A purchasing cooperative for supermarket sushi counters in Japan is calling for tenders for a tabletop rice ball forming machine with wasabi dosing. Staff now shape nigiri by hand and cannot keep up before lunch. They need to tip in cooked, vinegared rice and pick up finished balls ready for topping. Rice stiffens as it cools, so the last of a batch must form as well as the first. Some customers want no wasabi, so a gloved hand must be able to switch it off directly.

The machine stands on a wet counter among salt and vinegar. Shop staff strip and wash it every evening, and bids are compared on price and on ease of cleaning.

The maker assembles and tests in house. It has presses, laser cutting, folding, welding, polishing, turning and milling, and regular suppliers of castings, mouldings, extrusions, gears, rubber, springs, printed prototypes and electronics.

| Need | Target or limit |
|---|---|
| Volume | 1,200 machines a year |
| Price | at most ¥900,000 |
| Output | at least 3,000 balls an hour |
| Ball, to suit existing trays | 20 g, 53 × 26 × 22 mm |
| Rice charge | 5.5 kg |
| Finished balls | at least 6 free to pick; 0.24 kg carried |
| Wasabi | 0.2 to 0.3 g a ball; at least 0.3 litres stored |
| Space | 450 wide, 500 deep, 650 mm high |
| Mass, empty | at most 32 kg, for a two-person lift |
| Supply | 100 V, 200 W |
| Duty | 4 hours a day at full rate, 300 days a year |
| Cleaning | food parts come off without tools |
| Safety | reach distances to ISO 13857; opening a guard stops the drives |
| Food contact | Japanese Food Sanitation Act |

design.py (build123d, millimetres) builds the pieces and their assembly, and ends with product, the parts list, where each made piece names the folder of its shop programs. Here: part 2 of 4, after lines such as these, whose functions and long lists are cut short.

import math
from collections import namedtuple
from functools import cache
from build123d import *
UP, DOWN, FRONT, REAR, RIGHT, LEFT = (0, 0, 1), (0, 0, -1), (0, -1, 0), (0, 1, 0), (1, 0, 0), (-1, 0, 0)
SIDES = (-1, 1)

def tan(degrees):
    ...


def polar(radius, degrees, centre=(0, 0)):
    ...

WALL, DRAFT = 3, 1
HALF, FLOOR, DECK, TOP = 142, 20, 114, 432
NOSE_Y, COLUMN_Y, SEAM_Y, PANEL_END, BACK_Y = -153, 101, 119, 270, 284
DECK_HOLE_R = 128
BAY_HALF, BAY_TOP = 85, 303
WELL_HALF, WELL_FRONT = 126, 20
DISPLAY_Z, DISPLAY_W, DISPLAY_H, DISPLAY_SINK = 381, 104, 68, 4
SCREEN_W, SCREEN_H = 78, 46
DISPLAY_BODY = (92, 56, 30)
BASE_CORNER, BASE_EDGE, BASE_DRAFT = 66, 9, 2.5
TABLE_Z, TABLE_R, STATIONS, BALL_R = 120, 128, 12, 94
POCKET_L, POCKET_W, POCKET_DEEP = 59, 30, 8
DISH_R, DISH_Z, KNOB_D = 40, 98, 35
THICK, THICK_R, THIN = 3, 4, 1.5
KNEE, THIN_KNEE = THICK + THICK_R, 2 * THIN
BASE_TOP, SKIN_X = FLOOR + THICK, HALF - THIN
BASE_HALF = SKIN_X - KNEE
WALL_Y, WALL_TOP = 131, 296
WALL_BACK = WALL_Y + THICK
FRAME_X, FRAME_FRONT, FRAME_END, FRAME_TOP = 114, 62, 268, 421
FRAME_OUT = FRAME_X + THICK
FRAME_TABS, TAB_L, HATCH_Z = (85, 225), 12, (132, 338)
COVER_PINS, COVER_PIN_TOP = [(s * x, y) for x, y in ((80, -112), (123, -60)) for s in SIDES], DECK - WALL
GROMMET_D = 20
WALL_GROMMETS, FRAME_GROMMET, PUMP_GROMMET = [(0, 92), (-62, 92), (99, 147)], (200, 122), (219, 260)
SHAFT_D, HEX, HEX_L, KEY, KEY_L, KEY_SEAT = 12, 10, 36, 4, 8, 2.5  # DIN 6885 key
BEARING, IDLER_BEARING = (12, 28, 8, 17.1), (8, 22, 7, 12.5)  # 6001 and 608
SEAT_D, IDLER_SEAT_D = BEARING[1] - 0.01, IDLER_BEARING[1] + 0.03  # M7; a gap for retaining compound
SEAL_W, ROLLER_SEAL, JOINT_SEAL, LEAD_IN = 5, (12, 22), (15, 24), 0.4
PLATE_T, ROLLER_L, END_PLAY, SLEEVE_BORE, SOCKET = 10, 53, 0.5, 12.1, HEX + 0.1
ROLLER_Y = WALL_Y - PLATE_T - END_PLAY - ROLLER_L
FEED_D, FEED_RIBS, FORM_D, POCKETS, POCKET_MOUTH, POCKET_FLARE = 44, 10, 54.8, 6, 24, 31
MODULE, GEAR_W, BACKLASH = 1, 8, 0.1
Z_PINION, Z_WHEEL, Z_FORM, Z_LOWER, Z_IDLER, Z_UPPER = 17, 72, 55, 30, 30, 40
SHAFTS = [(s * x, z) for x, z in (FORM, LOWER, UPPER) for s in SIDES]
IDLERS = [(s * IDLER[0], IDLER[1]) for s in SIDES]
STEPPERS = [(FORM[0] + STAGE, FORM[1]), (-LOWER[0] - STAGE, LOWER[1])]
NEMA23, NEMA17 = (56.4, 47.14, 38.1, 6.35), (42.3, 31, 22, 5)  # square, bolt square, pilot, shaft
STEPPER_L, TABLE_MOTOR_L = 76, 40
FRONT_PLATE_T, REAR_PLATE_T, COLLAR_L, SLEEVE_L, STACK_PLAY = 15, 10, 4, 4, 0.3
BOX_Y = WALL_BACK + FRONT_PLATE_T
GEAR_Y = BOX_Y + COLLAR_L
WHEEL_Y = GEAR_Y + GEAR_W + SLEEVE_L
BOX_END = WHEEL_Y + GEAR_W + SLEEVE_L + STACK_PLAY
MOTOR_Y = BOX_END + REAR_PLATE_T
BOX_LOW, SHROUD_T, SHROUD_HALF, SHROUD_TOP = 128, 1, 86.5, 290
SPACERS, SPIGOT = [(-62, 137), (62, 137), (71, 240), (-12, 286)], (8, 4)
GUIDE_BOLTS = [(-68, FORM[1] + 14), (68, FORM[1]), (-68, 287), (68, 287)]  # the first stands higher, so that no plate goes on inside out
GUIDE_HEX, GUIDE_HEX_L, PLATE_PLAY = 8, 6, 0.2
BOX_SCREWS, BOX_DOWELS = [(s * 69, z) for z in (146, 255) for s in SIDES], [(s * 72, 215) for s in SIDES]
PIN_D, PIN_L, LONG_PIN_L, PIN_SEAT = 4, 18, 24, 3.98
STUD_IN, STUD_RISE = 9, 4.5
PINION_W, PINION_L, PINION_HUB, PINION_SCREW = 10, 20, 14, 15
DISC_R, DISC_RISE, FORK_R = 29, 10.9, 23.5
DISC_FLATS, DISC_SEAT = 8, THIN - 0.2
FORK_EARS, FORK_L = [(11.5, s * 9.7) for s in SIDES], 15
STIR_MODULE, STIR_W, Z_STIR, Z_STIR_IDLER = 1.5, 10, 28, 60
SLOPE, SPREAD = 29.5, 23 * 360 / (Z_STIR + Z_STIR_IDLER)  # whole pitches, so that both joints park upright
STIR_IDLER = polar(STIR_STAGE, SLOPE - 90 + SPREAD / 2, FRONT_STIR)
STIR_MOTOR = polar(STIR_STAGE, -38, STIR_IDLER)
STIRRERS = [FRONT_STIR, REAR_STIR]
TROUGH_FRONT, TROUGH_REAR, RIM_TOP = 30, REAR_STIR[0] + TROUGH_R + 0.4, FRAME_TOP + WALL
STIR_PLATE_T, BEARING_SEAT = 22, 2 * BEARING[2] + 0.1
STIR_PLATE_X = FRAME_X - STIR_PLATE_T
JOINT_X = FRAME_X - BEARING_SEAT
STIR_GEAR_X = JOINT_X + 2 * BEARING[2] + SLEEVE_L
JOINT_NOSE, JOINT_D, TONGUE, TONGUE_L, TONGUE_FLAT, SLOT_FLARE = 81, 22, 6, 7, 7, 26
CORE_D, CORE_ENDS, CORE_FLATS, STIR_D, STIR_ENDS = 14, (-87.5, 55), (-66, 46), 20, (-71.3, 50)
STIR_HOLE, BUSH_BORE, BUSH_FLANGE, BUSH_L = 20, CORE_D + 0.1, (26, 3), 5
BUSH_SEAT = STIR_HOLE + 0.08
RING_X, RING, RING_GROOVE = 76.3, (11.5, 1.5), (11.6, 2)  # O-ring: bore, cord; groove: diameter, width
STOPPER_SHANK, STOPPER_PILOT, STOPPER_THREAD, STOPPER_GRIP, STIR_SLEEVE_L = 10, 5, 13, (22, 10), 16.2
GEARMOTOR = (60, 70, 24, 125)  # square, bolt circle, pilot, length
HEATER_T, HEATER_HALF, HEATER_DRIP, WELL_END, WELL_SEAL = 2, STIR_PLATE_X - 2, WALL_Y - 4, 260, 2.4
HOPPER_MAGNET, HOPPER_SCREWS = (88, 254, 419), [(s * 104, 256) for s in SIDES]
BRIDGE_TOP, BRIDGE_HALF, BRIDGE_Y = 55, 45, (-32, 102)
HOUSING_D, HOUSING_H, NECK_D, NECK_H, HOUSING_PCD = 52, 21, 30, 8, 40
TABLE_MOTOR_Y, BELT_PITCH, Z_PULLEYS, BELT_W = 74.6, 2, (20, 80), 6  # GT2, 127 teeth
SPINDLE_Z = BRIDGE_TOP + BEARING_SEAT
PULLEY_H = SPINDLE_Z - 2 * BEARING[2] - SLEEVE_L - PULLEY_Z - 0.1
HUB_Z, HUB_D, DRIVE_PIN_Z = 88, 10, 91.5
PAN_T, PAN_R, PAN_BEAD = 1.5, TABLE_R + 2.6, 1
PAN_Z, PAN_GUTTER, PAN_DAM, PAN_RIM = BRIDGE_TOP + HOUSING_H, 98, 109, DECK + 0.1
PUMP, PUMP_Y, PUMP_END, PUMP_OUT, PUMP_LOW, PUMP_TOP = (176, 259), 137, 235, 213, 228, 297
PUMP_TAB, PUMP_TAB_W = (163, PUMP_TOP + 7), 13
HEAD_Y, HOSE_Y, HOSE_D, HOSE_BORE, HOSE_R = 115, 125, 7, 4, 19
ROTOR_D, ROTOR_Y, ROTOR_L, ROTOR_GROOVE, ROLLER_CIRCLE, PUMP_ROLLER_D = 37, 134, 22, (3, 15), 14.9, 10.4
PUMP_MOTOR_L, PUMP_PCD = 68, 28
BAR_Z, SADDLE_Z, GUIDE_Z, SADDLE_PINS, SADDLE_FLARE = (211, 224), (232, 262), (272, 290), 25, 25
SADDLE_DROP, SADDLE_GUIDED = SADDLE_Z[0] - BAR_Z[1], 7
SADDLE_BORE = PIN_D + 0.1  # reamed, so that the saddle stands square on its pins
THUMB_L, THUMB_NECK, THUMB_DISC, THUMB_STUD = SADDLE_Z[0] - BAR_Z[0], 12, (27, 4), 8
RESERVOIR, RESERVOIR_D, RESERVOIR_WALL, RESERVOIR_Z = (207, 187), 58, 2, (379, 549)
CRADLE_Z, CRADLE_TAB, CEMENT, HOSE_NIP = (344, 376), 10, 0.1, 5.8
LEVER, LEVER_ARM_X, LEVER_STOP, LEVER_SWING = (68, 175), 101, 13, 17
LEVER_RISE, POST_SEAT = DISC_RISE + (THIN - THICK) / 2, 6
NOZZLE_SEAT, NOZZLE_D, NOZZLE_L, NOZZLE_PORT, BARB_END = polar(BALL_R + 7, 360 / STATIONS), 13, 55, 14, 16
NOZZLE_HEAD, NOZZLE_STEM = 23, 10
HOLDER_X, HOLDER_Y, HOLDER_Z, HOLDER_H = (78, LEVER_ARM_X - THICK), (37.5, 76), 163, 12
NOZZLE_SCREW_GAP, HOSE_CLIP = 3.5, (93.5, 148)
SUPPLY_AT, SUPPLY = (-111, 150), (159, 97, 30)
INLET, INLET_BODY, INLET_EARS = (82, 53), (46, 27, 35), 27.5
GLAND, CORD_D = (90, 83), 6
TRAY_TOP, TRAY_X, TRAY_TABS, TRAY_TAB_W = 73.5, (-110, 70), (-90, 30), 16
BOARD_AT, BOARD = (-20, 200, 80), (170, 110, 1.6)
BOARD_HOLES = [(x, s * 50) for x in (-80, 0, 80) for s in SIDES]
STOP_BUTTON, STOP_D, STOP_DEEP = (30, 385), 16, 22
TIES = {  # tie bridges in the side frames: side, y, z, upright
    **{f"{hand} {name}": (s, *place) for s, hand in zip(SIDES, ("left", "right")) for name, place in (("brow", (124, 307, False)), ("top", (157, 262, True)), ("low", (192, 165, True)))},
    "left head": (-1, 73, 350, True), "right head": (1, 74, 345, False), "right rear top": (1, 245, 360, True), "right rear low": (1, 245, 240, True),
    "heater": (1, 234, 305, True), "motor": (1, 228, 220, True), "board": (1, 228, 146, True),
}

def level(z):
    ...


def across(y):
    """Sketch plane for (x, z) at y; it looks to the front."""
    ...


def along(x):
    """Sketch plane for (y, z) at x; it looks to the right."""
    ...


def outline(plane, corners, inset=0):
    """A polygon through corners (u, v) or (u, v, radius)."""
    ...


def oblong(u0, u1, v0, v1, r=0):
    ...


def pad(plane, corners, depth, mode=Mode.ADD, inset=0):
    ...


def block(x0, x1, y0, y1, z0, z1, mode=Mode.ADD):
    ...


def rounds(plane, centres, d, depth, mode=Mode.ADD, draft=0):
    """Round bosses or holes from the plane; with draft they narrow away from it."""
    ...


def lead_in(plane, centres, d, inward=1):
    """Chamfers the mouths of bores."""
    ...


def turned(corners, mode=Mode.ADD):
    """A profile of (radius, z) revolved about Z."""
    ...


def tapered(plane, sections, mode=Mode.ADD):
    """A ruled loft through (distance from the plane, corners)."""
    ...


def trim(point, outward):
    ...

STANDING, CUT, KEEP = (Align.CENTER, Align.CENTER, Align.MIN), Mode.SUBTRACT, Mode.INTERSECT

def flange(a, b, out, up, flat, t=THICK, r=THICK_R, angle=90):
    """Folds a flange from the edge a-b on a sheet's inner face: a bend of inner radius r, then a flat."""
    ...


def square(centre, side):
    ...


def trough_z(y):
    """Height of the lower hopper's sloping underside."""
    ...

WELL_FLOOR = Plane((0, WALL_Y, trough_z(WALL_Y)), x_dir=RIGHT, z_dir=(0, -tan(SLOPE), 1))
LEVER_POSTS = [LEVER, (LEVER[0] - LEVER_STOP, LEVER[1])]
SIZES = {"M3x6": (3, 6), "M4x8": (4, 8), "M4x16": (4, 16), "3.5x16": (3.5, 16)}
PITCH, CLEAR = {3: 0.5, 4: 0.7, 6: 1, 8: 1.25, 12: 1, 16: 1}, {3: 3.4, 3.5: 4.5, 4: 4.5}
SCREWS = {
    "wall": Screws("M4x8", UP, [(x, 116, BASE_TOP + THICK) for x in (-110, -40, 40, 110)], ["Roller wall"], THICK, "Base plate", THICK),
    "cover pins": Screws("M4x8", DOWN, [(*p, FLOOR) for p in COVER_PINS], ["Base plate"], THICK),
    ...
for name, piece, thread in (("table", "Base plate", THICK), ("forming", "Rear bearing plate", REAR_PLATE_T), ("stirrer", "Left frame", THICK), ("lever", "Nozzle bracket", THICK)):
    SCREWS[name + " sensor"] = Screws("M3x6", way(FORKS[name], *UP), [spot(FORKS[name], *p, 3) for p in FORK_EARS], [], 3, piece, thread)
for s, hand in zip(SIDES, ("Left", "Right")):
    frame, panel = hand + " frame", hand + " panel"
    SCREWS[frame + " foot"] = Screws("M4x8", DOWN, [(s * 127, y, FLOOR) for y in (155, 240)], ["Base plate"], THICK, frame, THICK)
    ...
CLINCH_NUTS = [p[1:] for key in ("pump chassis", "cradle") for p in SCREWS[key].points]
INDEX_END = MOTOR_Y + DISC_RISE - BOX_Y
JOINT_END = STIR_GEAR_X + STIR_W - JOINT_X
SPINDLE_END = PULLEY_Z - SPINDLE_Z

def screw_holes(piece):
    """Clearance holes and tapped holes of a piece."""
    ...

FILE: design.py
# ---- Turntable
def table_pockets(grow, top):
    with BuildPart() as pocket:
        with BuildSketch(level(TABLE_Z)):
            with Locations((BALL_R, 0)):
                RectangleRounded(POCKET_L + 2 * grow, POCKET_W + 2 * grow, 13 + grow)
        extrude(amount=POCKET_DEEP + grow, dir=DOWN, taper=15)
        fillet(pocket.edges().group_by(Axis.Z)[0], 4 + grow)
        if top < TABLE_Z:
            trim((0, 0, top), UP)
    return [Rot(0, 0, k * 360 / STATIONS) * pocket.part for k in range(STATIONS)]


def make_turntable():
    under = TABLE_Z - WALL
    with BuildPart() as table:
        turned([(0, DISH_Z), (DISH_R - 6, DISH_Z, 4), (DISH_R - 1, TABLE_Z - 2, 4), (DISH_R + 9, TABLE_Z), (TABLE_R - 0.2, TABLE_Z, 1.5), (TABLE_R, under),
                (DISH_R + 9.3, under), (DISH_R + 1.5, under - 1.6), (DISH_R - 3.6, DISH_Z - WALL, 7), (8, DISH_Z - WALL), (7.7, HUB_Z), (0, HUB_Z)])
        add(table_pockets(2.5, under + 1))
        add(table_pockets(0, TABLE_Z), mode=CUT)
        # A slot between two ribs takes the shaft's drive pin
        reach, slot, floor = LONG_PIN_L / 2 + 1, PIN_D / 2 + 0.05, DISH_Z - WALL
        tapered(Plane.XY, [(HUB_Z, oblong(-reach, reach, -4.8, 4.8)), (floor, oblong(-reach - 0.2, reach + 0.2, -5, 5))])
        pad(along(-reach - 1), [(s * y, z) for s in SIDES for y, z in ((slot + 0.8, HUB_Z), (slot, HUB_Z + 1.5), (slot, floor))[::s]], 2 * reach + 2, CUT)
        rounds(level(HUB_Z), [(0, 0)], HUB_D + 0.2, DISH_Z - HUB_Z, CUT)
    return table.part


# ---- Frame and panels: laser-cut and folded
def make_base_plate():
    end, gap = FRAME_END - KNEE, HALF - BASE_HALF
    with BuildPart() as plate:
        pad(level(FLOOR), [(-BASE_HALF, NOSE_Y + gap, BASE_CORNER - gap), (BASE_HALF, NOSE_Y + gap, BASE_CORNER - gap), (BASE_HALF, end), (-BASE_HALF, end)], THICK)
        for s in SIDES:
            flange((s * BASE_HALF, 162, BASE_TOP), (s * BASE_HALF, 256, BASE_TOP), (s, 0, 0), UP, 28)
        flange((-125, end, BASE_TOP), (125, end, BASE_TOP), REAR, UP, 66)
        pad(across(FRAME_END), oblong(-HALF, TRAY_X[1] + 1, TRAY_TOP - THIN_KNEE - 0.3, DECK, 1), THICK, CUT)  # the tray's way out
        rounds(across(FRAME_END), [GLAND], 12.2, THICK, CUT)
        rounds(level(FLOOR), [p[:2] for p in SCREWS["table motor"].points], 6, THICK, CUT)  # a key sets the belt through these
        w, h = INLET_BODY[0] / 2 + 0.2, INLET_BODY[1] / 2 + 0.2
        pad(across(FRAME_END), oblong(INLET[0] - w, INLET[0] + w, INLET[1] - h, INLET[1] + h, 1), THICK, CUT)
        for plane, row, length in ((level(FLOOR), SUPPLY_AT[1] - 7, 12), (across(FRAME_END), 46, 18)):  # air passes over the power supply through these
            with BuildSketch(plane), Locations((-30, row)), GridLocations(10, 1, 13, 1):
                SlotOverall(length, 4, rotation=90)
            extrude(amount=THICK, mode=CUT)
        screw_holes("Base plate")
    return plate.part


def make_roller_wall():
    low = BASE_TOP + KNEE
    with BuildPart() as wall:
        pad(across(WALL_BACK), oblong(-BASE_HALF, BASE_HALF, low, WALL_TOP), THICK)
        pad(across(WALL_BACK), oblong(1 - FRAME_X, FRAME_X - 1, WALL_TOP - 5, WALL_TOP + 12, 2), THICK)  # it laps behind the heater plate's drip edge
        flange((-122, WALL_Y, low), (122, WALL_Y, low), DOWN, FRONT, 20)
        for s in SIDES:
            flange((s * BASE_HALF, WALL_BACK, low), (s * BASE_HALF, WALL_BACK, WALL_TOP), (s, 0, 0), REAR, 17)
        for centres, d in ((SHAFTS, 14), (GUIDE_BOLTS, 6.6), (WALL_GROMMETS, GROMMET_D), (BOX_DOWELS[:1], PIN_D + 0.1)):
            rounds(across(WALL_BACK), centres, d, THICK, CUT)
        with BuildSketch(across(WALL_BACK)), Locations(BOX_DOWELS[1]):
            SlotCenterToCenter(1, PIN_D + 0.1)
        extrude(amount=THICK, mode=CUT)
        for x in TRAY_TABS:
            pad(across(WALL_BACK), oblong(x - TRAY_TAB_W / 2 - 0.5, x + TRAY_TAB_W / 2 + 0.5, TRAY_TOP - THIN, TRAY_TOP + THIN), THICK, CUT)
        screw_holes("Roller wall")
    return wall.part


def side_frame(s, name):
    low, front, end = BASE_TOP + KNEE, WALL_BACK + KNEE, FRAME_END - KNEE
    tabs = [p for y in FRAME_TABS[::-1] for p in ((y + TAB_L / 2, FRAME_TOP), (y + TAB_L / 2, RIM_TOP + 1, 2), (y - TAB_L / 2, RIM_TOP + 1, 2), (y - TAB_L / 2, FRAME_TOP))]
    web = along(s * FRAME_X)
    with BuildPart() as frame:
        pad(web, [(front, low), (end, low), (end, FRAME_TOP), *tabs, (FRAME_FRONT, FRAME_TOP, 5), (FRAME_FRONT, WALL_TOP + 1, 5), (front, WALL_TOP + 1, 2)], s * THICK)
        flange((s * FRAME_OUT, front + 5, low), (s * FRAME_OUT, end - 8, low), DOWN, (s, 0, 0), 12)
        flange((s * FRAME_OUT, front, low + 6), (s * FRAME_OUT, front, WALL_TOP - 5), FRONT, (s, 0, 0), 12)
        for span in ((100, HATCH_Z[0]), (HATCH_Z[1], FRAME_TOP)):  # the motors come out between these
            flange(*[(s * FRAME_X, end, z) for z in span], REAR, (-s, 0, 0), 18)
        rounds(web, [FRAME_GROMMET] + [PUMP_GROMMET] * (s > 0), GROMMET_D, s * THICK, CUT)
        rounds(web, [polar(k * 4.5, 0 if upright else 90, (y, z)) for side, y, z, upright in TIES.values() if side == s for k in SIDES], 5, s * THICK, CUT)
        if s < 0:
            rounds(web, [*STIRRERS, STIR_IDLER, STIR_MOTOR], 22, -THICK, CUT)
            rounds(web, [p[1:] for p in SCREWS["gearmotor"].points], 8, -THICK, CUT)
        screw_holes(name)
    return frame.part


def make_left_frame():
    return side_frame(-1, "Left frame")


def make_right_frame():
    return side_frame(1, "Right frame")


def side_panel(s, name):
    front, end, high = SEAM_Y + 0.2, FRAME_END - THIN, TOP - THIN - THICK
    with BuildPart() as panel:
        pad(along(s * SKIN_X), [(front, FLOOR), (PANEL_END - 0.2, FLOOR), (PANEL_END - 0.2, 97), (end, 97), (end, 378), (PANEL_END - 0.2, 378), (PANEL_END - 0.2, high), (front, high)], s * THIN)
        flange((s * SKIN_X, front, high), (s * SKIN_X, PANEL_END - 0.2, high), UP, (-s, 0, 0), SKIN_X - THICK - 86, THIN, THICK)
        pad(level(TOP - THIN), [(s * 80, 100), (s * WELL_HALF, 100), (s * WELL_HALF, 247, 3), (s * 96, 247, 3), (s * 96, WELL_END, 1), (s * 80, WELL_END)], THIN, CUT)
        rounds(level(TOP - THIN), [HOPPER_SCREWS[s > 0]], 5.4, THIN, CUT)
        flange((s * SKIN_X, end, 100), (s * SKIN_X, end, 375), REAR, (-s, 0, 0), 47, THIN, THIN)
        pad(across(FRAME_END), oblong(s * 80, s * 107, *HATCH_Z, 3), -THIN, CUT)
        if s > 0:
            rounds(along(SKIN_X), CLINCH_NUTS, 5.4, THIN, CUT)
            rounds(along(SKIN_X), [PUMP_GROMMET], GROMMET_D, THIN, CUT)
        screw_holes(name)
    return panel.part


def make_left_panel():
    return side_panel(-1, "Left panel")


def make_right_panel():
    return side_panel(1, "Right panel")


def up_slope(y):
    """How far up the heater plate y lies."""
    return (y - WELL_FLOOR.origin.Y) / math.cos(math.radians(SLOPE))


def make_heater_plate():
    # It is also the floor of the hopper's well: sealed along both sides, it drains ahead of the roller wall into the drip pan
    rise, normal, turn = WELL_FLOOR.y_dir, WELL_FLOOR.z_dir, 90 - SLOPE
    back = FRAME_END - THICK * (1 + normal.Y)
    front = HEATER_DRIP + (THICK + HEATER_T) * (1 + normal.Y)
    a, b = Vector(-HEATER_HALF, front, trough_z(front)), Vector(-HEATER_HALF, back, trough_z(back))
    right, under = FRAME_X - 2, normal * -HEATER_T
    with BuildPart() as plate:
        pad(WELL_FLOOR, oblong(-HEATER_HALF, HEATER_HALF, up_slope(front), up_slope(back)), -HEATER_T)
        pad(WELL_FLOOR, oblong(0, right, up_slope(front), up_slope(WELL_END)), -HEATER_T)
        flange(a + under, a + under + Vector(HEATER_HALF + right, 0, 0), -rise, -normal, a.Z - (THICK + HEATER_T) * normal.Z - WALL_TOP - 1, HEATER_T, THICK, turn)
        flange(b, b + Vector(2 * HEATER_HALF, 0, 0), rise, normal, 15, HEATER_T, THICK, turn)
        for end, inner in ((-HEATER_HALF, 5 - BAY_HALF), (right, BAY_HALF - 5)):  # the edge falls toward the bay
            pad(across(HEATER_DRIP), [(inner, WALL_TOP + 1), (end, WALL_TOP + 1), (end, WALL_TOP + 9)], -HEATER_T, CUT)
        pad(across(FRAME_END), oblong(-109, 109, 403, FRAME_TOP, 3), -HEATER_T)
        screw_holes("Heater plate")
    return plate.part


def make_gear_shroud():
    # It catches the gears' grease and wear dust above the controller board
    half, front, end = SHROUD_HALF - THIN, WALL_BACK + 3, MOTOR_Y + 4
    with BuildPart() as shroud:
        pad(level(BOX_LOW), oblong(-half, half, front, end), -SHROUD_T)
        for s in SIDES:
            flange((s * half, front, BOX_LOW), (s * half, BOX_END - 0.5, BOX_LOW), (s, 0, 0), UP, SHROUD_TOP - BOX_LOW - THIN, SHROUD_T, THIN)
        flange((-half, end, BOX_LOW), (half, end, BOX_LOW), REAR, UP, 7, SHROUD_T, THIN)
        screw_holes("Gear shroud")
    return shroud.part


def make_table_bridge():
    # Slots let the motor tension the belt
    flat, under = BRIDGE_HALF - KNEE, BRIDGE_TOP - THICK
    with BuildPart() as bridge:
        pad(level(under), oblong(-flat, flat, *BRIDGE_Y), THICK)
        for s in SIDES:
            flange(*[(s * flat, y, under) for y in BRIDGE_Y], (s, 0, 0), DOWN, BRIDGE_TOP - BASE_TOP - 2 * KNEE)
            flange(*[(s * BRIDGE_HALF, y, BASE_TOP + KNEE) for y in BRIDGE_Y], DOWN, (s, 0, 0), 16)
        with BuildSketch(level(under)):
            Circle(11)
            with Locations((0, TABLE_MOTOR_Y)):
                SlotCenterToCenter(3, NEMA17[2] + 0.4, rotation=90)
                with GridLocations(NEMA17[1], NEMA17[1], 2, 2):
                    SlotCenterToCenter(3, CLEAR[3], rotation=90)
        extrude(amount=THICK, mode=CUT)
        screw_holes("Table bridge")
    return bridge.part


def make_electrical_tray():
    # A drawer: its tabs lie in the roller wall, and it pulls out to the rear by its upturned lug
    under, front, end = TRAY_TOP - THIN, WALL_BACK + 1, FRAME_END - THIN
    with BuildPart() as tray:
        pad(level(under), oblong(*TRAY_X, front, end), THIN)
        for x in TRAY_TABS:
            pad(level(under), oblong(x - TRAY_TAB_W / 2, x + TRAY_TAB_W / 2, WALL_Y - 2, front + 5, 3), THIN)
        flange((TRAY_X[0], end, under), (40, end, under), REAR, DOWN, 13, THIN, THIN)
        flange((43, end, TRAY_TOP), (TRAY_X[1], end, TRAY_TOP), REAR, UP, 21, THIN, THIN)
        rounds(level(under), [p[:2] for p in SCREWS["board"].points], 4.2, THIN, CUT)
        screw_holes("Electrical tray")
    return tray.part


def make_panel_clamp():
    half = DISPLAY_BODY[0] / 2 + 2
    with BuildPart() as clamp:
        pad(Plane.XY, oblong(-half, half, -12, 12), -THIN)
        for s in SIDES:
            flange((s * half, -12, 0), (s * half, 12, 0), (s, 0, 0), UP, DISPLAY_BODY[2] - DISPLAY_SINK - WALL - THIN, THIN, THIN)
        rounds(Plane.XY, [(s * 30, 0) for s in SIDES], CLEAR[3], -THIN, CUT)
    return clamp.part


def index_disc(slots):
    # The two flats of its hole clock it to its shaft
    with BuildSketch() as hole:
        Circle(SHAFT_D / 2 + 0.1)
        Rectangle(2 * SHAFT_D, DISC_FLATS + 0.1, mode=KEEP)
    with BuildPart() as disc:
        with BuildSketch():
            Circle(DISC_R)
            add(hole.sketch, mode=CUT)
            with PolarLocations(DISC_R, slots):
                Rectangle(14, 3, mode=CUT)
        extrude(amount=THIN)
    return disc.part


def make_parking_disc():
    return index_disc(2)


def make_forming_disc():
    return index_disc(POCKETS)


def make_table_disc():
    return index_disc(STATIONS)


PAN_NECK, PAN_WALL = NECK_D / 2 + 0.25, DECK_HOLE_R - 0.4
PAN_INSIDE = [(PAN_WALL - PAN_T, PAN_RIM + PAN_T), (PAN_WALL - 1 - PAN_T, PAN_GUTTER + PAN_T, 3), (56, PAN_GUTTER + PAN_T, 3), (53, PAN_DAM + PAN_T, 3), (44.5, PAN_DAM + PAN_T, 3), (38.5, PAN_Z + PAN_T, 3),
              (PAN_NECK + 0.3 + PAN_T, PAN_Z + PAN_T, 1), (PAN_NECK + PAN_T, HUB_Z - 2), (PAN_NECK + 0.15, HUB_Z - 2), (PAN_NECK, PAN_Z)]


def pan_rim(inset):
    """Round under the table, with an apron that fills the bay under the rollers."""
    with BuildSketch(level(PAN_RIM)) as rim:
        Circle(PAN_R - inset)
        add(outline(Plane.XY, oblong(inset + 1 - BAY_HALF, BAY_HALF - 1 - inset, 60, WALL_Y - 0.2 - inset, 4 - inset)))
    return rim.sketch


def make_drip_pan():
    # Its rim reaches past the table's edge and over the deck; the gutter holds 0.4 litres. It lifts off the housing's neck for washing
    wall, rim = PAN_WALL, PAN_RIM + PAN_T
    with BuildPart() as pan:
        extrude(pan_rim(0), PAN_T + PAN_BEAD, dir=UP)
        extrude(Pos(0, 0, PAN_T) * pan_rim(1.2), PAN_BEAD, dir=UP, mode=CUT)
        rounds(level(PAN_RIM), [(0, 0)], 2 * wall - 1, PAN_T, CUT)
        turned([*PAN_INSIDE, (38.3 + PAN_T, PAN_Z, 4.5), (44.3 + PAN_T, PAN_DAM, 1.5), (53.3 - PAN_T, PAN_DAM, 1.5), (56.3 - PAN_T, PAN_GUTTER, 4.5), (wall - 1, PAN_GUTTER, 4.5), (wall, rim)])
    return pan.part


# ---- Bearing plates: milled
FRONT_BEARING_PLATE = oblong(-80, 80, BOX_LOW, 295, 8)
REAR_BEARING_PLATE = [(-76, BOX_LOW + 0.5, 8), (76, BOX_LOW + 0.5, 8), (102, 144, 8), (102, 215, 8), (58, 295, 12), (-58, 295, 12), (-105, 258, 8), (-105, 190, 8)]
STIRRER_PLATE = [(86, 335, 12), (86, 378, 12), (170, 420.5, 12), (WELL_END, 420.5, 6), (WELL_END, 267, 6), (191, 267, 6), (191, 300, 12)]


def make_front_bearing_plate():
    inside = across(BOX_Y)
    with BuildPart() as plate:
        pad(inside, FRONT_BEARING_PLATE, FRONT_PLATE_T)
        rounds(inside, SHAFTS, SEAT_D, BEARING[2], CUT)
        rounds(inside, SHAFTS, ROLLER_SEAL[1], FRONT_PLATE_T, CUT)
        lead_in(inside, SHAFTS, SEAT_D)
        lead_in(across(WALL_BACK), SHAFTS, ROLLER_SEAL[1], -1)
        rounds(inside, IDLERS, IDLER_BEARING[0], FRONT_PLATE_T, CUT)
        rounds(inside, BOX_DOWELS, PIN_SEAT, FRONT_PLATE_T, CUT)
        rounds(inside, SPACERS, *SPIGOT, CUT)
        rounds(across(WALL_BACK), SPACERS, 8, -5, CUT)
        screw_holes("Front bearing plate")
    return plate.part


def make_rear_bearing_plate():
    inside = across(BOX_END)
    with BuildPart() as plate:
        pad(inside, REAR_BEARING_PLATE, -REAR_PLATE_T)
        rounds(inside, SHAFTS, SEAT_D, -BEARING[2], CUT)
        rounds(inside, SHAFTS, ROLLER_SEAL[1], -REAR_PLATE_T, CUT)
        lead_in(inside, SHAFTS, SEAT_D, -1)
        rounds(inside, STEPPERS, NEMA23[2] + 0.05, -REAR_PLATE_T, CUT)
        rounds(inside, SPACERS, SPIGOT[0], -SPIGOT[1], CUT)
        screw_holes("Rear bearing plate")
    return plate.part


def make_stirrer_plate():
    outside = along(-FRAME_X)
    with BuildPart() as plate:
        pad(outside, STIRRER_PLATE, STIR_PLATE_T)
        rounds(outside, STIRRERS, SEAT_D, BEARING_SEAT, CUT)
        rounds(outside, [*STIRRERS, STIR_MOTOR], JOINT_SEAL[1], STIR_PLATE_T, CUT)
        lead_in(outside, STIRRERS, SEAT_D)
        lead_in(along(-STIR_PLATE_X), [*STIRRERS, STIR_MOTOR], JOINT_SEAL[1], -1)
        rounds(outside, [STIR_IDLER], IDLER_BEARING[0], STIR_PLATE_T, CUT)
        rounds(outside, [p[1:] for p in SCREWS["gearmotor"].points], 8, STIR_PLATE_T - SCREWS["gearmotor"].grip, CUT)
        screw_holes("Stirrer plate")
    return plate.part


# ---- Turned pieces. A profile runs along the outside, as (radius, z).
def stepped(start, *steps, ends=(0.5, 0.5)):
    """The profile of a shaft from z = start through steps of (diameter, to z), chamfered at its ends."""
    points, z = [], start
    for d, to in steps:
        ramp = 1 if points and abs(d / 2 - points[-1][0]) < 0.2 else 0
        points += [(d / 2, z + ramp), (d / 2, to)]
        z = to
    (r0, z0), (r1, z1) = points[0], points[-1]
    return [(r0 - ends[0], z0), (r0, z0 + ends[0]), *points[1:-1], (r1, z1 - ends[1]), (r1 - ends[1], z1)]


def spindle(profile, bore=0):
    turned([(bore / 2, profile[0][1]), *profile, (bore / 2, profile[-1][1])])


def key_seat(z0, z1):
    with BuildSketch(along(SHAFT_D / 2 - KEY_SEAT)) as slot:
        with Locations((0, (z0 + z1) / 2)):
            SlotCenterToCenter(z1 - z0, KEY, rotation=90)
    extrude(slot.sketch, SHAFT_D, mode=CUT)


def hexagon(flats, z, length):
    with BuildSketch(level(z)) as waste:
        Circle(flats)
        RegularPolygon(flats / 2, 6, major_radius=False, rotation=30, mode=CUT)
    extrude(waste.sketch, length, mode=CUT)


def disc_flats(z, toward=1):
    for s in SIDES:
        block(-SHAFT_D, SHAFT_D, s * DISC_FLATS / 2, s * SHAFT_D, z, z + toward * THIN, CUT)


SHAFT_TIP = ROLLER_Y + END_PLAY - BOX_Y
SHAFT_SEAT = (GEAR_Y - BOX_Y, WHEEL_Y + GEAR_W - BOX_Y)
JOINT_SEAT, SPINDLE_SEAT = (JOINT_END - KEY_L, JOINT_END + 2), (SPINDLE_END - 2, SPINDLE_END + KEY_L + 0.5)
STUD_GROOVE = STUD_RISE + IDLER_BEARING[2] + 0.1
POST_GROOVE = LEVER_RISE + THICK + 1.7
GUIDE_L, SPACER_L = WALL_Y - ROLLER_Y + END_PLAY, BOX_END - BOX_Y
NUT_SEAT = GUIDE_L + PLATE_T + PLATE_PLAY


def roller_shaft_profile(end):
    return stepped(SHAFT_TIP, (SHAFT_D - 0.1, WALL_Y + 1 - BOX_Y), (SHAFT_D, 0), (15, COLLAR_L), (SHAFT_D, end), ends=(1, 0.3))


PROFILES = {
    "Roller shaft": roller_shaft_profile(SPACER_L + BEARING[2] + 0.8),
    "Index shaft": roller_shaft_profile(INDEX_END + DISC_SEAT),
    "Stirrer joint": stepped(JOINT_NOSE - JOINT_X, (JOINT_D, STIR_PLATE_X - 1 - JOINT_X), (JOINT_SEAL[0], -0.15), (SHAFT_D, JOINT_END + DISC_SEAT), ends=(0.5, 0.3)),
    "Stirrer bush": stepped(-BUSH_FLANGE[1], (BUSH_FLANGE[0], 0), (BUSH_SEAT, BUSH_L)),
    "Stirrer sleeve": stepped(0, (STIR_D, STIR_SLEEVE_L)),
    "Stirrer stopper": stepped(-STOPPER_PILOT - STOPPER_THREAD, (8, -STOPPER_PILOT), (STOPPER_SHANK - 0.04, STIR_SLEEVE_L), (CORE_D, JOINT_NOSE - CORE_ENDS[1]), (STOPPER_GRIP[0], JOINT_NOSE - CORE_ENDS[1] + STOPPER_GRIP[1]), ends=(0.8, 1)),
    "Table shaft": stepped(SPINDLE_END - DISC_SEAT, (SHAFT_D, 0), (JOINT_SEAL[0], HUB_Z - SPINDLE_Z), (HUB_D, DISH_Z - 0.5 - SPINDLE_Z), (6, DISH_Z + 13 - SPINDLE_Z), ends=(0.3, 0.7)),
    "Idler stud": stepped(-STUD_IN, (IDLER_BEARING[0] + 0.04, 0), (12, STUD_RISE), (IDLER_BEARING[0], STUD_GROOVE + 2.8)),
    "Gearbox spacer": stepped(0.5 - SPIGOT[1], (SPIGOT[0] - 0.04, 0), (12, SPACER_L), (SPIGOT[0] - 0.04, SPACER_L + SPIGOT[1] - 0.5)),
    "Guide bolt": stepped(-14, (6, 0), (10, GUIDE_L), (6, NUT_SEAT), (4, GUIDE_L + PLATE_T + 8), ends=(0.7, 0.5)),
    "Cover pin": stepped(0, (10, COVER_PIN_TOP - BASE_TOP - 14), (8, COVER_PIN_TOP - BASE_TOP), ends=(0.5, 1)),
    "Lever post": stepped(-THICK - 0.5, (POST_SEAT + 0.04, 0), (10, LEVER_RISE), (4.95, POST_GROOVE + 2.2)),
    "Thumb screw": stepped(-THUMB_L, (6, 0), (12, THUMB_NECK), (THUMB_DISC[0], THUMB_NECK + THUMB_DISC[1]), (6, THUMB_NECK + THUMB_DISC[1] + THUMB_STUD), ends=(0.7, 0.7)),
    "Short sleeve": stepped(0, (16, SLEEVE_L), ends=(0.3, 0.3)),
    "Long sleeve": stepped(0, (16, GEAR_W + 2 * SLEEVE_L), ends=(0.3, 0.3)),
    "Table housing": stepped(0, (HOUSING_D, HOUSING_H), (NECK_D, HOUSING_H + NECK_H)),
    "Pump rotor": stepped(0, (ROTOR_D, ROTOR_L)),
    "Pump roller": stepped(0, (PUMP_ROLLER_D, ROTOR_GROOVE[1] - ROTOR_GROOVE[0] - 0.4)),
}


def roller_shaft(name):
    with BuildPart() as shaft:
        spindle(PROFILES[name])
        hexagon(HEX, SHAFT_TIP, HEX_L)
        if name == "Index shaft":
            disc_flats(INDEX_END)
        key_seat(*SHAFT_SEAT)
        screw_holes(name)
    return shaft.part


def make_roller_shaft():
    return roller_shaft("Roller shaft")


def make_index_shaft():
    return roller_shaft("Index shaft")


def joint_slot():
    """It flares to both ends, to gather the stirrer's tongue."""
    half, reach = TONGUE / 2 + 0.1, JOINT_D / 2 + 6
    side = [(TONGUE_FLAT / 2 + 0.5, half), (reach, half + (reach - TONGUE_FLAT / 2 - 0.5) * tan(SLOT_FLARE))]
    return [(s * x, s * k * y) for s in SIDES for k in SIDES for x, y in side[::-k]]


def make_stirrer_joint():
    nose = JOINT_NOSE - JOINT_X
    with BuildPart() as joint:
        spindle(PROFILES["Stirrer joint"])
        pad(level(nose), joint_slot(), TONGUE_L, CUT)
        disc_flats(JOINT_END)
        key_seat(*JOINT_SEAT)
        screw_holes("Stirrer joint")
    return joint.part

def make_table_shaft():
    with BuildPart() as shaft:
        spindle(PROFILES["Table shaft"])
        rounds(along(-HUB_D), [(0, DRIVE_PIN_Z - SPINDLE_Z)], PIN_SEAT, 2 * HUB_D, CUT)
        disc_flats(SPINDLE_END, -1)
        key_seat(*SPINDLE_SEAT)
        screw_holes("Table shaft")
    return shaft.part


def plain(name, bore=0, grooves=()):
    # A turned piece with its bore, its tapped ends and grooves of (diameter, z, width)
    with BuildPart() as piece:
        spindle(PROFILES[name], bore)
        for d, z, width in grooves:
            turned(oblong(d / 2, 10, z, z + width), CUT)
        screw_holes(name)
    return piece.part


STUD_CLIP, POST_CLIP = (7, STUD_GROOVE, 0.95), (4, POST_GROOVE, 0.75)  # DIN 6799
STOPPER_GROOVES = [(6.2, -STOPPER_PILOT - 2, 2), (RING_GROOVE[0], RING_X - CORE_ENDS[1] - RING_GROOVE[1] / 2, RING_GROOVE[1])]
THUMB_RELIEFS = [(4.6, -2, 2), (4.6, THUMB_NECK + THUMB_DISC[1], 2)]
GUIDE_RELIEF = (2.9, NUT_SEAT, 1.5)


def make_idler_stud():
    return plain("Idler stud", grooves=[STUD_CLIP])


def make_lever_post():
    return plain("Lever post", grooves=[POST_CLIP])


def make_gearbox_spacer():
    return plain("Gearbox spacer")


def make_guide_bolt():
    # The hexagon takes a socket, and the bolt is set with thread lock. The hand nut seats on the step and leaves the plate free in its slots
    with BuildPart() as bolt:
        add(plain("Guide bolt", grooves=[GUIDE_RELIEF]))
        hexagon(GUIDE_HEX, GUIDE_L - GUIDE_HEX_L, GUIDE_HEX_L)
    return bolt.part


def make_cover_pin():
    return plain("Cover pin")


def make_stirrer_bush():
    # Pressed into the lower hopper's wall from inside. Its seat is knurled and beds into the wall, so that the O-ring can't turn it
    with BuildPart() as bush:
        spindle(PROFILES["Stirrer bush"], BUSH_BORE)
        lead_in(level(-BUSH_FLANGE[1]), [(0, 0)], BUSH_BORE)
        lead_in(level(BUSH_L), [(0, 0)], BUSH_BORE, -1)
    return bush.part


def make_stirrer_sleeve():
    return plain("Stirrer sleeve", STOPPER_SHANK + 0.1)


def make_stirrer_stopper():
    # Screwed by hand through bush and sleeve into the core, it is the stirrer's right journal. After a jam the lower hopper is
    # raised off the right frame's tabs and slid 7 mm to the right, which frees the tongues at any angle
    # Its thread and the core's are M8 left-hand, so that the drag of O-ring and bush tightens it
    return plain("Stirrer stopper", grooves=STOPPER_GROOVES)


def make_thumb_screw():
    # Done up until its shoulder seats on the pump bar, it sets the saddle's gap
    return plain("Thumb screw", grooves=THUMB_RELIEFS)


def make_short_sleeve():
    return plain("Short sleeve", SLEEVE_BORE)


def make_long_sleeve():
    return plain("Long sleeve", SLEEVE_BORE)


def make_table_housing():
    bolts = [p[:2] for p in SCREWS["housing"].points]
    with BuildPart() as housing:
        spindle(PROFILES["Table housing"], JOINT_SEAL[1])
        rounds(Plane.XY, [(0, 0)], SEAT_D, BEARING_SEAT, CUT)
        lead_in(Plane.XY, [(0, 0)], SEAT_D)
        rounds(Plane.XY, bolts, CLEAR[4], HOUSING_H, CUT)
        rounds(level(SCREWS["housing"].grip), bolts, 8, HOUSING_H, CUT)
    return housing.part


# ---- Gears
def teeth(module, count):
    """The outline of a 20 degree involute gear with a tooth on X."""
    pitch = module * count / 2
    base, root, tip = pitch * math.cos(math.radians(20)), pitch - 1.25 * module, pitch + module
    start = max(base, pitch - 0.9 * module)

    def half(radius):
        roll = math.acos(base / radius)
        return math.degrees((math.pi * module - 2 * BACKLASH) / (4 * pitch) + tan(20) - math.radians(20) - math.tan(roll) + roll)

    foot = half(start) + math.degrees(0.15 * module / root)
    with BuildLine() as tooth:
        for s in SIDES:
            Line(polar(root, s * foot), polar(start, s * half(start)))
            ThreePointArc(*[polar(r, s * half(r)) for r in (start, (start + tip) / 2, tip)])
        ThreePointArc(*[polar(tip, s * half(tip)) for s in (-1, 0, 1)])
        Line(polar(root, foot), polar(root, 360 / count - foot))
    with BuildSketch() as sketch:
        make_face([edge.rotate(Axis.Z, k * 360 / count) for k in range(count) for edge in tooth.edges()])
    return sketch.sketch


KEYWAY, KEYWAY_TO = KEY + 0.04, SHAFT_D / 2 + 1.8  # DIN 6885, D10
GEARS = {  # module, teeth, width, bore
    "Forming gear": (MODULE, Z_FORM, GEAR_W, SHAFT_D),
    "Lower feed gear": (MODULE, Z_LOWER, GEAR_W, SHAFT_D),
    "Upper feed gear": (MODULE, Z_UPPER, GEAR_W, SHAFT_D),
    "Drive gear": (MODULE, Z_WHEEL, GEAR_W, SHAFT_D),
    "Feed idler gear": (MODULE, Z_IDLER, GEAR_W, IDLER_SEAT_D),
    "Stirrer gear": (STIR_MODULE, Z_STIR, STIR_W, SHAFT_D),
    "Stirrer idler gear": (STIR_MODULE, Z_STIR_IDLER, GEAR_W, IDLER_SEAT_D),
}


def gear(name):
    module, count, width, bore = GEARS[name]
    with BuildPart() as wheel:
        extrude(teeth(module, count), width, dir=UP)
        rounds(Plane.XY, [(0, 0)], bore, width, CUT)
        lead_in(level(width), [(0, 0)], bore, -1)
        if bore == SHAFT_D:
            block(0, KEYWAY_TO, -KEYWAY / 2, KEYWAY / 2, 0, width, CUT)
    return wheel.part


def make_forming_gear():
    return gear("Forming gear")


def make_lower_feed_gear():
    return gear("Lower feed gear")


def make_upper_feed_gear():
    return gear("Upper feed gear")


def make_drive_gear():
    return gear("Drive gear")


def make_feed_idler_gear():
    return gear("Feed idler gear")


def make_stirrer_gear():
    return gear("Stirrer gear")


def make_stirrer_idler_gear():
    return gear("Stirrer idler gear")


def make_motor_pinion():
    with BuildPart() as pinion:
        extrude(teeth(MODULE, Z_PINION), PINION_W, dir=UP)
        rounds(Plane.XY, [(0, 0)], PINION_HUB, PINION_L)
        rounds(Plane.XY, [(0, 0)], NEMA23[3], PINION_L, CUT)
        screw_holes("Motor pinion")
    return pinion.part


# ---- Wasabi unit
def make_pump_chassis():
    inner, low, high, front = HALF + THIN, PUMP_LOW + THIN + THIN_KNEE, PUMP_TOP - 2, PUMP_Y + THIN_KNEE
    with BuildPart() as chassis:
        pad(along(HALF), oblong(front, PUMP_END, low, high), THIN)
        pad(along(HALF), oblong(PUMP_TAB[0] - PUMP_TAB_W / 2, PUMP_TAB[0] + PUMP_TAB_W / 2, high - 5, PUMP_TAB[1] + 7, 3), THIN)
        flange((inner, front, low + 0.5), (inner, front, high), FRONT, RIGHT, 10, THIN, THIN)
        pad(across(PUMP_Y), [(inner + THIN, BAR_Z[0], 2), (PUMP_OUT - 4, BAR_Z[0], 2), (PUMP_OUT - 4, PUMP_LOW), (PUMP_OUT, PUMP_LOW, 2), (PUMP_OUT, PUMP_TOP, 4), (inner + THIN, PUMP_TOP)], -THIN)
        flange((inner, front + 6, low), (inner, PUMP_END - 6, low), DOWN, RIGHT, 19, THIN, THIN)
        rounds(across(PUMP_Y), [PUMP], NEMA17[2] + 0.2, -THIN, CUT)
        rounds(along(HALF), [PUMP_GROMMET], GROMMET_D, THIN, CUT)
        rounds(level(PUMP_LOW + THIN), [p[:2] for p in SCREWS["pump cover"].points], 5.4, THIN, CUT)
        screw_holes("Pump chassis")
    return chassis.part


def make_pump_cover():
    inner, low, high, front, end = PUMP_OUT - THIN, PUMP_LOW + THIN_KNEE, PUMP_TOP - THIN - THICK, PUMP_Y + THIN + 0.2, PUMP_END - THIN_KNEE
    with BuildPart() as cover:
        pad(along(inner), oblong(front, end, low, high), THIN)
        flange((inner, front, high), (inner, end - 0.5, high), UP, LEFT, inner - THICK - HALF - 0.3, THIN, THICK)
        block(HALF + 0.3, inner - THICK - 2, end - 0.5, PUMP_END, PUMP_TOP - THIN, PUMP_TOP)
        flange((inner, front, low), (inner, end - 0.5, low), DOWN, LEFT, inner - THIN - HALF - 4, THIN, THIN)
        flange((inner, end, low + 0.5), (inner, end, high - 0.5), REAR, LEFT, inner - THIN - HALF - 2, THIN, THIN)
        block(HALF, HALF + THIN + 0.3, PUMP_TAB[0] - PUMP_TAB_W / 2 - 0.3, PUMP_TAB[0] + PUMP_TAB_W / 2 + 0.3, PUMP_TOP - THIN, PUMP_TOP, CUT)
        screw_holes("Pump cover")
    return cover.part


def make_cradle():
    x, y = RESERVOIR
    r, root = RESERVOIR_D / 2, HALF + THIN_KNEE
    with BuildPart() as cradle:
        block(root, x, y - r - THIN, y - r, *CRADLE_Z)
        flange(*[(x, y - r, z) for z in CRADLE_Z], RIGHT, REAR, x - root, THIN, r, 180)
        for s in SIDES:
            flange(*[(root, y + s * r, z) for z in CRADLE_Z], LEFT, (0, -s, 0), 16, THIN, THIN)
            pad(along(HALF), oblong(y + s * 11.5, y + s * 25, CRADLE_Z[0] - CRADLE_TAB - 7, CRADLE_Z[1] + CRADLE_TAB + 7, 5), THIN)
        screw_holes("Cradle")
    return cradle.part


def make_cradle_stop():
    with BuildPart() as stop:
        pad(Plane.XY, oblong(-RESERVOIR_D / 2, RESERVOIR_D / 2, 0, CRADLE_Z[1] - CRADLE_Z[0]), THIN)
    return stop.part


def make_nozzle_bracket():
    # It carries the lever and the nozzle holder, and the wasabi hose clips into its ear
    inner, low, high, end = LEVER_ARM_X - THICK, HOLDER_Z - HOLDER_H / 2, 195, WALL_Y - KNEE
    with BuildPart() as bracket:
        pad(along(inner), [(47, low, 3), (80, low), (end, low + 4), (end, high), (62, high, 4), (47, 184, 4)], THICK)
        flange((inner, end, low + 4), (inner, end, high), REAR, LEFT, 16)
        y, z = HOSE_CLIP
        pad(along(inner), oblong(y - 7, y + 7, z - 7, low + 8, 2), THICK)
        rounds(along(inner), [HOSE_CLIP], HOSE_D, THICK, CUT)
        pad(along(inner), oblong(y - 2.5, y + 2.5, z - 8, z), THICK, CUT)
        rounds(along(inner), LEVER_POSTS, POST_SEAT, THICK, CUT)
        screw_holes("Nozzle bracket")
    return bracket.part


def holder_outline():
    return outline(level(HOLDER_Z - HOLDER_H / 2), oblong(*HOLDER_X, *HOLDER_Y, 2))


def make_nozzle_holder():
    # At work the nozzle's head stands on it, which puts the tip 3 mm over the balls. The barb points to the rear, and the hose
    # runs behind the balls' track through the bracket's clip and out by the front cover's notch
    with BuildPart() as holder:
        extrude(holder_outline(), HOLDER_H, dir=UP)
        rounds(level(HOLDER_Z - HOLDER_H / 2), [NOZZLE_SEAT], NOZZLE_STEM + 0.3, HOLDER_H, CUT)
        lead_in(level(HOLDER_Z + HOLDER_H / 2), [NOZZLE_SEAT], NOZZLE_STEM + 0.3, -1)
        screw_holes("Nozzle holder")
    return holder.part


def make_wasabi_lever():
    with BuildPart() as lever:
        pad(Plane.XY, [(23, -3, 1), (23, 3, 1), (6, 6.5, 6), (-19, 10, 4), (-25, 4, 4), (-56, 4, 2), (-56, -9, 2), (-50, -9, 2), (-48, -3, 2), (-25, -4, 4), (-19, -10, 4), (6, -6.5, 6)], THICK)
        with BuildSketch():
            Circle(2.6)
            SlotArc(Edge.make_three_point_arc(*[polar(LEVER_STOP, 180 + k * (LEVER_SWING - 0.5)) for k in (-1, 0, 1)]), 5.2)
        extrude(amount=THICK, mode=CUT)
    return lever.part


PUMP_PINS = [polar(ROLLER_CIRCLE, a) for a in (0, 120, 240)]
HEAD_T = PUMP_Y - HEAD_Y


def make_pump_rotor():
    with BuildPart() as rotor:
        spindle(PROFILES["Pump rotor"])
        turned(oblong(8, ROTOR_D, *ROTOR_GROOVE), CUT)
        rounds(Plane.XY, [(0, 0)], 8, 16, CUT)
        rounds(Plane.XY, PUMP_PINS, PIN_SEAT, PIN_L + 0.5, CUT)
        screw_holes("Pump rotor")
    return rotor.part


def make_pump_roller():
    return plain("Pump roller", PIN_D + 0.1)


def hose_guide_outline():
    with BuildSketch() as sketch:
        add(outline(Plane.XY, oblong(-32, 32, GUIDE_Z[0] - PUMP[1], GUIDE_Z[1] - PUMP[1], 3)))
        Circle(ROLLER_CIRCLE + PUMP_ROLLER_D / 2 + 0.7, mode=CUT)
    return sketch.sketch


def make_hose_guide():
    with BuildPart() as guide:
        extrude(hose_guide_outline(), HEAD_T, dir=UP)
        for s in SIDES:  # the slots nip the hose, so that it can't creep
            block(s * HOSE_R - HOSE_NIP / 2, s * HOSE_R + HOSE_NIP / 2, 0, 40, PUMP_Y - HOSE_Y - HOSE_D / 2, HEAD_T, CUT)
        screw_holes("Hose guide")
    return guide.part


def saddle_outline():
    with BuildSketch() as sketch:
        add(outline(Plane.XY, oblong(-31, 31, SADDLE_Z[0] - PUMP[1], SADDLE_Z[1] - PUMP[1], 2)))
        track = HOSE_R + HOSE_D / 2
        apex = -track / math.sin(math.radians(SADDLE_FLARE))
        add(outline(Plane.XY, [(0, apex, track), *((s * (10 - apex) * tan(SADDLE_FLARE), 10) for s in (1, -1))]), mode=CUT)
    return sketch.sketch


def make_pump_saddle():
    with BuildPart() as saddle:
        extrude(saddle_outline(), HEAD_T, dir=UP)
        rounds(across(SADDLE_Z[0] - PUMP[1]), [(s * SADDLE_PINS, PUMP_Y - HOSE_Y - 0.3) for s in SIDES], SADDLE_BORE, -SADDLE_GUIDED - SADDLE_DROP - 1, CUT)
    return saddle.part


def bar_outline():
    return outline(Plane.XY, oblong(-31, 31, BAR_Z[0] - PUMP[1], BAR_Z[1] - PUMP[1], 2))


def make_pump_bar():
    with BuildPart() as bar:
        extrude(bar_outline(), HEAD_T, dir=UP)
        rounds(across(BAR_Z[1] - PUMP[1]), [(s * SADDLE_PINS, PUMP_Y - HOSE_Y) for s in SIDES], PIN_SEAT, BAR_Z[1] - BAR_Z[0], CUT)
        screw_holes("Pump bar")
    return bar.part


def make_reservoir():
    with BuildPart() as tube:
        turned(oblong(RESERVOIR_D / 2 - RESERVOIR_WALL, RESERVOIR_D / 2, 0, RESERVOIR_Z[1] - RESERVOIR_Z[0]))
    return tube.part


def make_reservoir_ring():
    grip = RESERVOIR_D / 2 + CEMENT
    with BuildPart() as ring:
        turned([(grip - 2, 0), (grip, 0), (grip, -3), (grip + 0.5, -10), (33, -10), (32.7, 2.5, 1.5), (grip - 2, 2.5)])
    return ring.part


FUNNEL_BORE = [(25, 8), (24.8, -1), (1.7, -29), (1.3, -43)]


def make_reservoir_funnel():
    grip = RESERVOIR_D / 2 - RESERVOIR_WALL - CEMENT
    with BuildPart() as funnel:
        turned([*FUNNEL_BORE, (2.15, -43), (2.5, -33), (3.6, -32.5), (3.7, -29.7), (25.3, -3.5), (26.5, -3.5), (26.8, -30), (28.3, -30), (28.6, -3), (33.5, -3), (33.4, 0), (grip, 0), (grip, 3), (grip - 0.5, 8)])
    return funnel.part


CUP_INSIDE = [(25.1, 58), (23.4, 1.6, 2), (17, 1.6), (14, 5.6), (0, 5.6)]


def make_follower_cup():
    with BuildPart() as cup:
        turned([*CUP_INSIDE, (0, 4), (13.2, 4), (16.2, 0), (25, 0, 3.5), (26.6, 58)])
        for z, y, wide, thick in ((1.5, 23.4, 2.4, 1), (58, 25.2, 1.7, 1.3), (103, 25.2, 1.2, 0.8)):  # the stem that pulls it out of the reservoir
            with BuildSketch(level(z)), Locations((0, y)):
                Ellipse(wide, thick)
        loft(ruled=True)
    return cup.part


NOZZLE_BORES = [((0, 0, NOZZLE_L), UP, 5.6, NOZZLE_L - NOZZLE_PORT + 2), ((0, 0, 0), DOWN, 6, NOZZLE_PORT - 5), ((BARB_END, 0, NOZZLE_PORT), RIGHT, 2.8, BARB_END - 1)]


def make_nozzle():
    port = [(0, NOZZLE_PORT)]
    with BuildPart() as nozzle:
        spindle(stepped(0, (NOZZLE_D, NOZZLE_HEAD), (NOZZLE_STEM, NOZZLE_L), ends=(1, 1)))
        rounds(along(0), port, 4.4, BARB_END - 4)
        rounds(along(BARB_END - 4), port, 5.2, 4, draft=8)
        for mouth, out, d, deep in NOZZLE_BORES:
            rounds(Plane(mouth, z_dir=out), [(0, 0)], d, -deep, CUT, draft=0.55)
    return nozzle.part


def make_controller_board():
    with BuildPart() as board:
        Box(*BOARD, align=STANDING)
        rounds(Plane.XY, BOARD_HOLES, 3.2, BOARD[2], CUT)
    return board.part


# ---- Bought parts
@cache
def round_part(*rows, bore=0):
    """A bought part of revolution: rows of (diameter, from z, to z)."""
    with BuildPart() as part:
        for d, z0, z1 in rows:
            rounds(level(z0), [(0, 0)], d, z1 - z0)
        if bore:
            rounds(level(-200), [(0, 0)], bore, 400, CUT)
    return part.part


@cache
def make_screw(size):
    d, length = SIZES[size]
    head, high, crown, key = {"M3x6": (5.7, 1.65, 2.4, 2), "M4x8": (7.6, 2.2, 3.1, 2.5), "M4x16": (7, 4, 7, 3), "3.5x16": (6.6, 2.9, 4.5, 2)}[size]
    with BuildPart() as screw:
        turned([(0, -length), (d / 2, -length), (d / 2, 0), (head / 2, 0), (head / 2, high / 4), (crown / 2, high), (0, high)])
        with BuildSketch(level(high / 2)):
            RegularPolygon(key / 2, 6, major_radius=False)
        extrude(amount=high, mode=CUT)
    return screw.part


def make_inner_ring(size):
    return round_part((size[3], 0, size[2]), bore=size[0])


def make_outer_ring(size):
    return round_part((size[1], 0, size[2]), bore=size[3] + 0.1)


def make_seal(size):
    bore, outside = size[0] / 2, size[1] / 2
    with BuildPart() as seal:
        turned([(bore + 1, 0), (outside, 0), (outside, SEAL_W), (outside - 1.2, SEAL_W), (outside - 1.2, 1.2), (bore + 2, 1.2), (bore + 1.4, 4), (bore, 4), (bore, 3)])
    return seal.part


def make_ring():
    with BuildPart() as ring:
        Torus(sum(RING) / 2, RING[1] / 2)
    return ring.part


def make_well_seal():
    """A channel that is bonded on the heater plate's edge with food-grade silicone; its back looks along X."""
    half = up_slope(WELL_END) / 2
    with BuildPart() as seal:
        block(-6, WELL_SEAL, -half, half, -HEATER_T - 1.5, 1.5)
        block(-6, 0, -half, half, -HEATER_T, 0, CUT)
    return seal.part


def make_stop_button():
    with BuildPart() as button:
        turned([(0, -STOP_DEEP), (STOP_D / 2, -STOP_DEEP), (STOP_D / 2, 0), (11, 0), (11, 5), (7, 5), (7, 11), (14.5, 11), (14.5, 20, 6), (0, 20)])
    return button.part


def make_clip(groove, outside, thickness):
    with BuildPart() as clip:
        add(round_part((outside, 0, thickness), bore=groove))
        block(0, outside, -0.35 * groove, 0.35 * groove, 0, thickness, CUT)
    return clip.part


def make_key():
    with BuildPart() as key:
        block(SHAFT_D / 2 - KEY_SEAT, SHAFT_D / 2 - KEY_SEAT + KEY, -KEY / 2, KEY / 2, 0, KEY_L)
    return key.part


def make_nut(d, flats, high):
    with BuildPart() as nut:
        with BuildSketch():
            RegularPolygon(flats / 2, 6, major_radius=False)
            Circle(d / 2, mode=CUT)
        extrude(amount=high)
    return nut.part


def motor_square(side, z0, z1, corner):
    with BuildSketch(level(z0)) as sketch:
        Rectangle(side, side)
        chamfer(sketch.vertices(), corner)
    extrude(sketch.sketch, z1 - z0)


def make_stepper():
    """NEMA 23. Like all motors here, its face lies at z = 0 and its shaft points to +Z."""
    side, bolts, pilot, shaft = NEMA23
    with BuildPart() as motor:
        motor_square(side, -STEPPER_L, -5, 15)
        pad(level(-5), oblong(-side / 2, side / 2, -side / 2, side / 2, 4), 5)
        rounds(Plane.XY, [(0, 0)], pilot, 1.6)
        block(-8, 8, -side / 2 - 6, 0, 3 - STEPPER_L, 11 - STEPPER_L)  # socket
        rounds(Plane.XY, square((0, 0), bolts), 5, -5, CUT)
        rounds(level(-20), [(0, 0)], shaft + 0.1, 25, CUT)
    return motor.part


def make_table_motor():
    side, bolts, pilot, shaft = NEMA17
    with BuildPart() as motor:
        motor_square(side, -TABLE_MOTOR_L, 0, 4)
        rounds(Plane.XY, [(0, 0)], pilot, 2)
        block(-8, 8, -side / 2 - 5, 0, 1 - TABLE_MOTOR_L, 8 - TABLE_MOTOR_L)  # socket
        rounds(Plane.XY, square((0, 0), bolts), 3, -5, CUT)
        rounds(level(-20), [(0, 0)], shaft + 0.1, 25, CUT)
    return motor.part


def bolt_circle(diameter):
    return [polar(diameter / 2, a) for a in range(45, 360, 90)]


def make_gearmotor():
    side, circle, pilot, length = GEARMOTOR
    with BuildPart() as motor:
        motor_square(side, -50, 0, 3)
        rounds(Plane.XY, [(0, 0)], 54, -length)
        rounds(Plane.XY, [(0, 0)], pilot - 0.04, 3)
        rounds(Plane.XY, bolt_circle(circle), 4, -10, CUT)
        rounds(level(-20), [(0, 0)], 15.1, 25, CUT)
    return motor.part


def make_gearmotor_shaft():
    shoulder = STIR_GEAR_X - STIR_PLATE_X
    with BuildPart() as shaft:
        spindle(stepped(-19.9, (15, shoulder), (SHAFT_D, shoulder + STIR_W - 0.2)))
        key_seat(shoulder + STIR_W - KEY_L, shoulder + STIR_W + 1)
        rounds(level(shoulder + 2), [(0, 0)], 4, STIR_W, CUT)
    return shaft.part


def make_pump_motor():
    with BuildPart() as motor:
        motor_square(NEMA17[0], -PUMP_MOTOR_L, -PUMP_MOTOR_L / 2, 4)
        rounds(Plane.XY, [(0, 0)], 36, -PUMP_MOTOR_L / 2)
        rounds(Plane.XY, [(0, 0)], NEMA17[2], THIN)
        rounds(Plane.XY, bolt_circle(PUMP_PCD), 3, -6, CUT)
        rounds(level(-20), [(0, 0)], 8.1, 25, CUT)
    return motor.part


def make_motor_shaft(d, length, side=1):
    """With a flat for the set screw."""
    with BuildPart() as shaft:
        spindle(stepped(-19.9, (d, length)))
        block(side * (d / 2 - 0.5), side * d, -d, d, 4, length, CUT)
    return shaft.part


def pulley_r(count):
    return count * BELT_PITCH / (2 * math.pi) - 0.25


def make_pulley(count, bore, hub):
    # Pulleys and belt have GT2 teeth, and are drawn smooth
    r = pulley_r(count)
    with BuildPart() as pulley:
        add(round_part((hub, 0, 7), (2 * r + 4, 6.7, 7.7), (2 * r, 7, PULLEY_H), (2 * r + 4, PULLEY_H - 1, PULLEY_H), bore=bore))
        if bore == SHAFT_D:
            block(0, KEYWAY_TO, -KEYWAY / 2, KEYWAY / 2, 0, PULLEY_H, CUT)
        else:
            rounds(along(0), [(0, 3.5)], 4, hub, CUT)
    return pulley.part


def make_belt():
    small, large = map(pulley_r, Z_PULLEYS)
    lean = math.degrees(math.asin((large - small) / TABLE_MOTOR_Y))
    with BuildPart() as belt:
        with BuildSketch():
            for grow, mode in ((1.3, Mode.ADD), (0.01, CUT)):
                near = [polar(large + grow, a) for a in (lean, -90, 180 - lean)]
                far = [polar(small + grow, a, (0, TABLE_MOTOR_Y)) for a in (lean, 90, 180 - lean)]
                with BuildLine():
                    ThreePointArc(*near)
                    ThreePointArc(*far)
                    Line(near[0], far[0])
                    Line(near[2], far[2])
                make_face(mode=mode)
        extrude(amount=BELT_W, dir=UP)
    return belt.part


def make_slot_sensor():
    with BuildPart() as sensor:
        block(0, FORK_L, -6.5, 6.5, 0, 18)
        block(8, FORK_L, -13, 13, 0, 3)
        block(0, 7.5, -7, 7, 9, 14.3, CUT)
        rounds(Plane.XY, FORK_EARS, 3.4, 3, CUT)
    return sensor.part


def make_touch_panel():
    w, h, deep = DISPLAY_BODY
    with BuildPart() as panel:
        pad(Plane.XY, oblong(-DISPLAY_W / 2, DISPLAY_W / 2, -DISPLAY_H / 2, DISPLAY_H / 2, 2.5), -DISPLAY_SINK)
        chamfer(panel.edges().group_by(Axis.Z)[-1], 0.8)
        pad(level(-deep), oblong(-w / 2, w / 2, -h / 2, h / 2, 2), deep - 1)
        pad(Plane.XY, oblong(-SCREEN_W / 2, SCREEN_W / 2, -SCREEN_H / 2, SCREEN_H / 2, 2), -2, CUT)
        rounds(level(-deep), [(s * 30, 0) for s in SIDES], 3, 6, CUT)
    return panel.part


def make_touch_screen():
    with BuildPart() as screen:
        pad(level(-2), oblong(-SCREEN_W / 2, SCREEN_W / 2, -SCREEN_H / 2, SCREEN_H / 2, 2), 1.6)
    return screen.part


def make_power_supply():
    length, width, high = SUPPLY
    with BuildPart() as supply:
        block(0, length, 0, width, 0, high)
        block(length - 14, length, 0, width, 18, high, CUT)  # terminal strip
        rounds(Plane.XY, [(x, width / 2) for x in (24, 102)], 3, 4, CUT)
    return supply.part


def make_cord_gland():
    with BuildPart() as gland:
        add(round_part((12, -8, 22), (16.8, 5.5, 18), bore=CORD_D))
        with BuildSketch():
            RegularPolygon(7.5, 6, major_radius=False)
            Circle(CORD_D / 2, mode=CUT)
        extrude(amount=3.5)
    return gland.part


def make_mains_switch():
    w, h, deep = INLET_BODY
    with BuildPart() as inlet:
        pad(Plane.XY, oblong(-32, 32, -17, 17, 4), 3)
        pad(Plane.XY, oblong(-w / 2, w / 2, -h / 2, h / 2, 1.5), -deep)
        block(-20, -2, -9, 9, 3, 7)  # rocker
        rounds(level(3), [(11, 0)], 13, 4)  # fuse cap
        rounds(Plane.XY, [(s * INLET_EARS, 0) for s in SIDES], 3.4, 3, CUT)
    return inlet.part
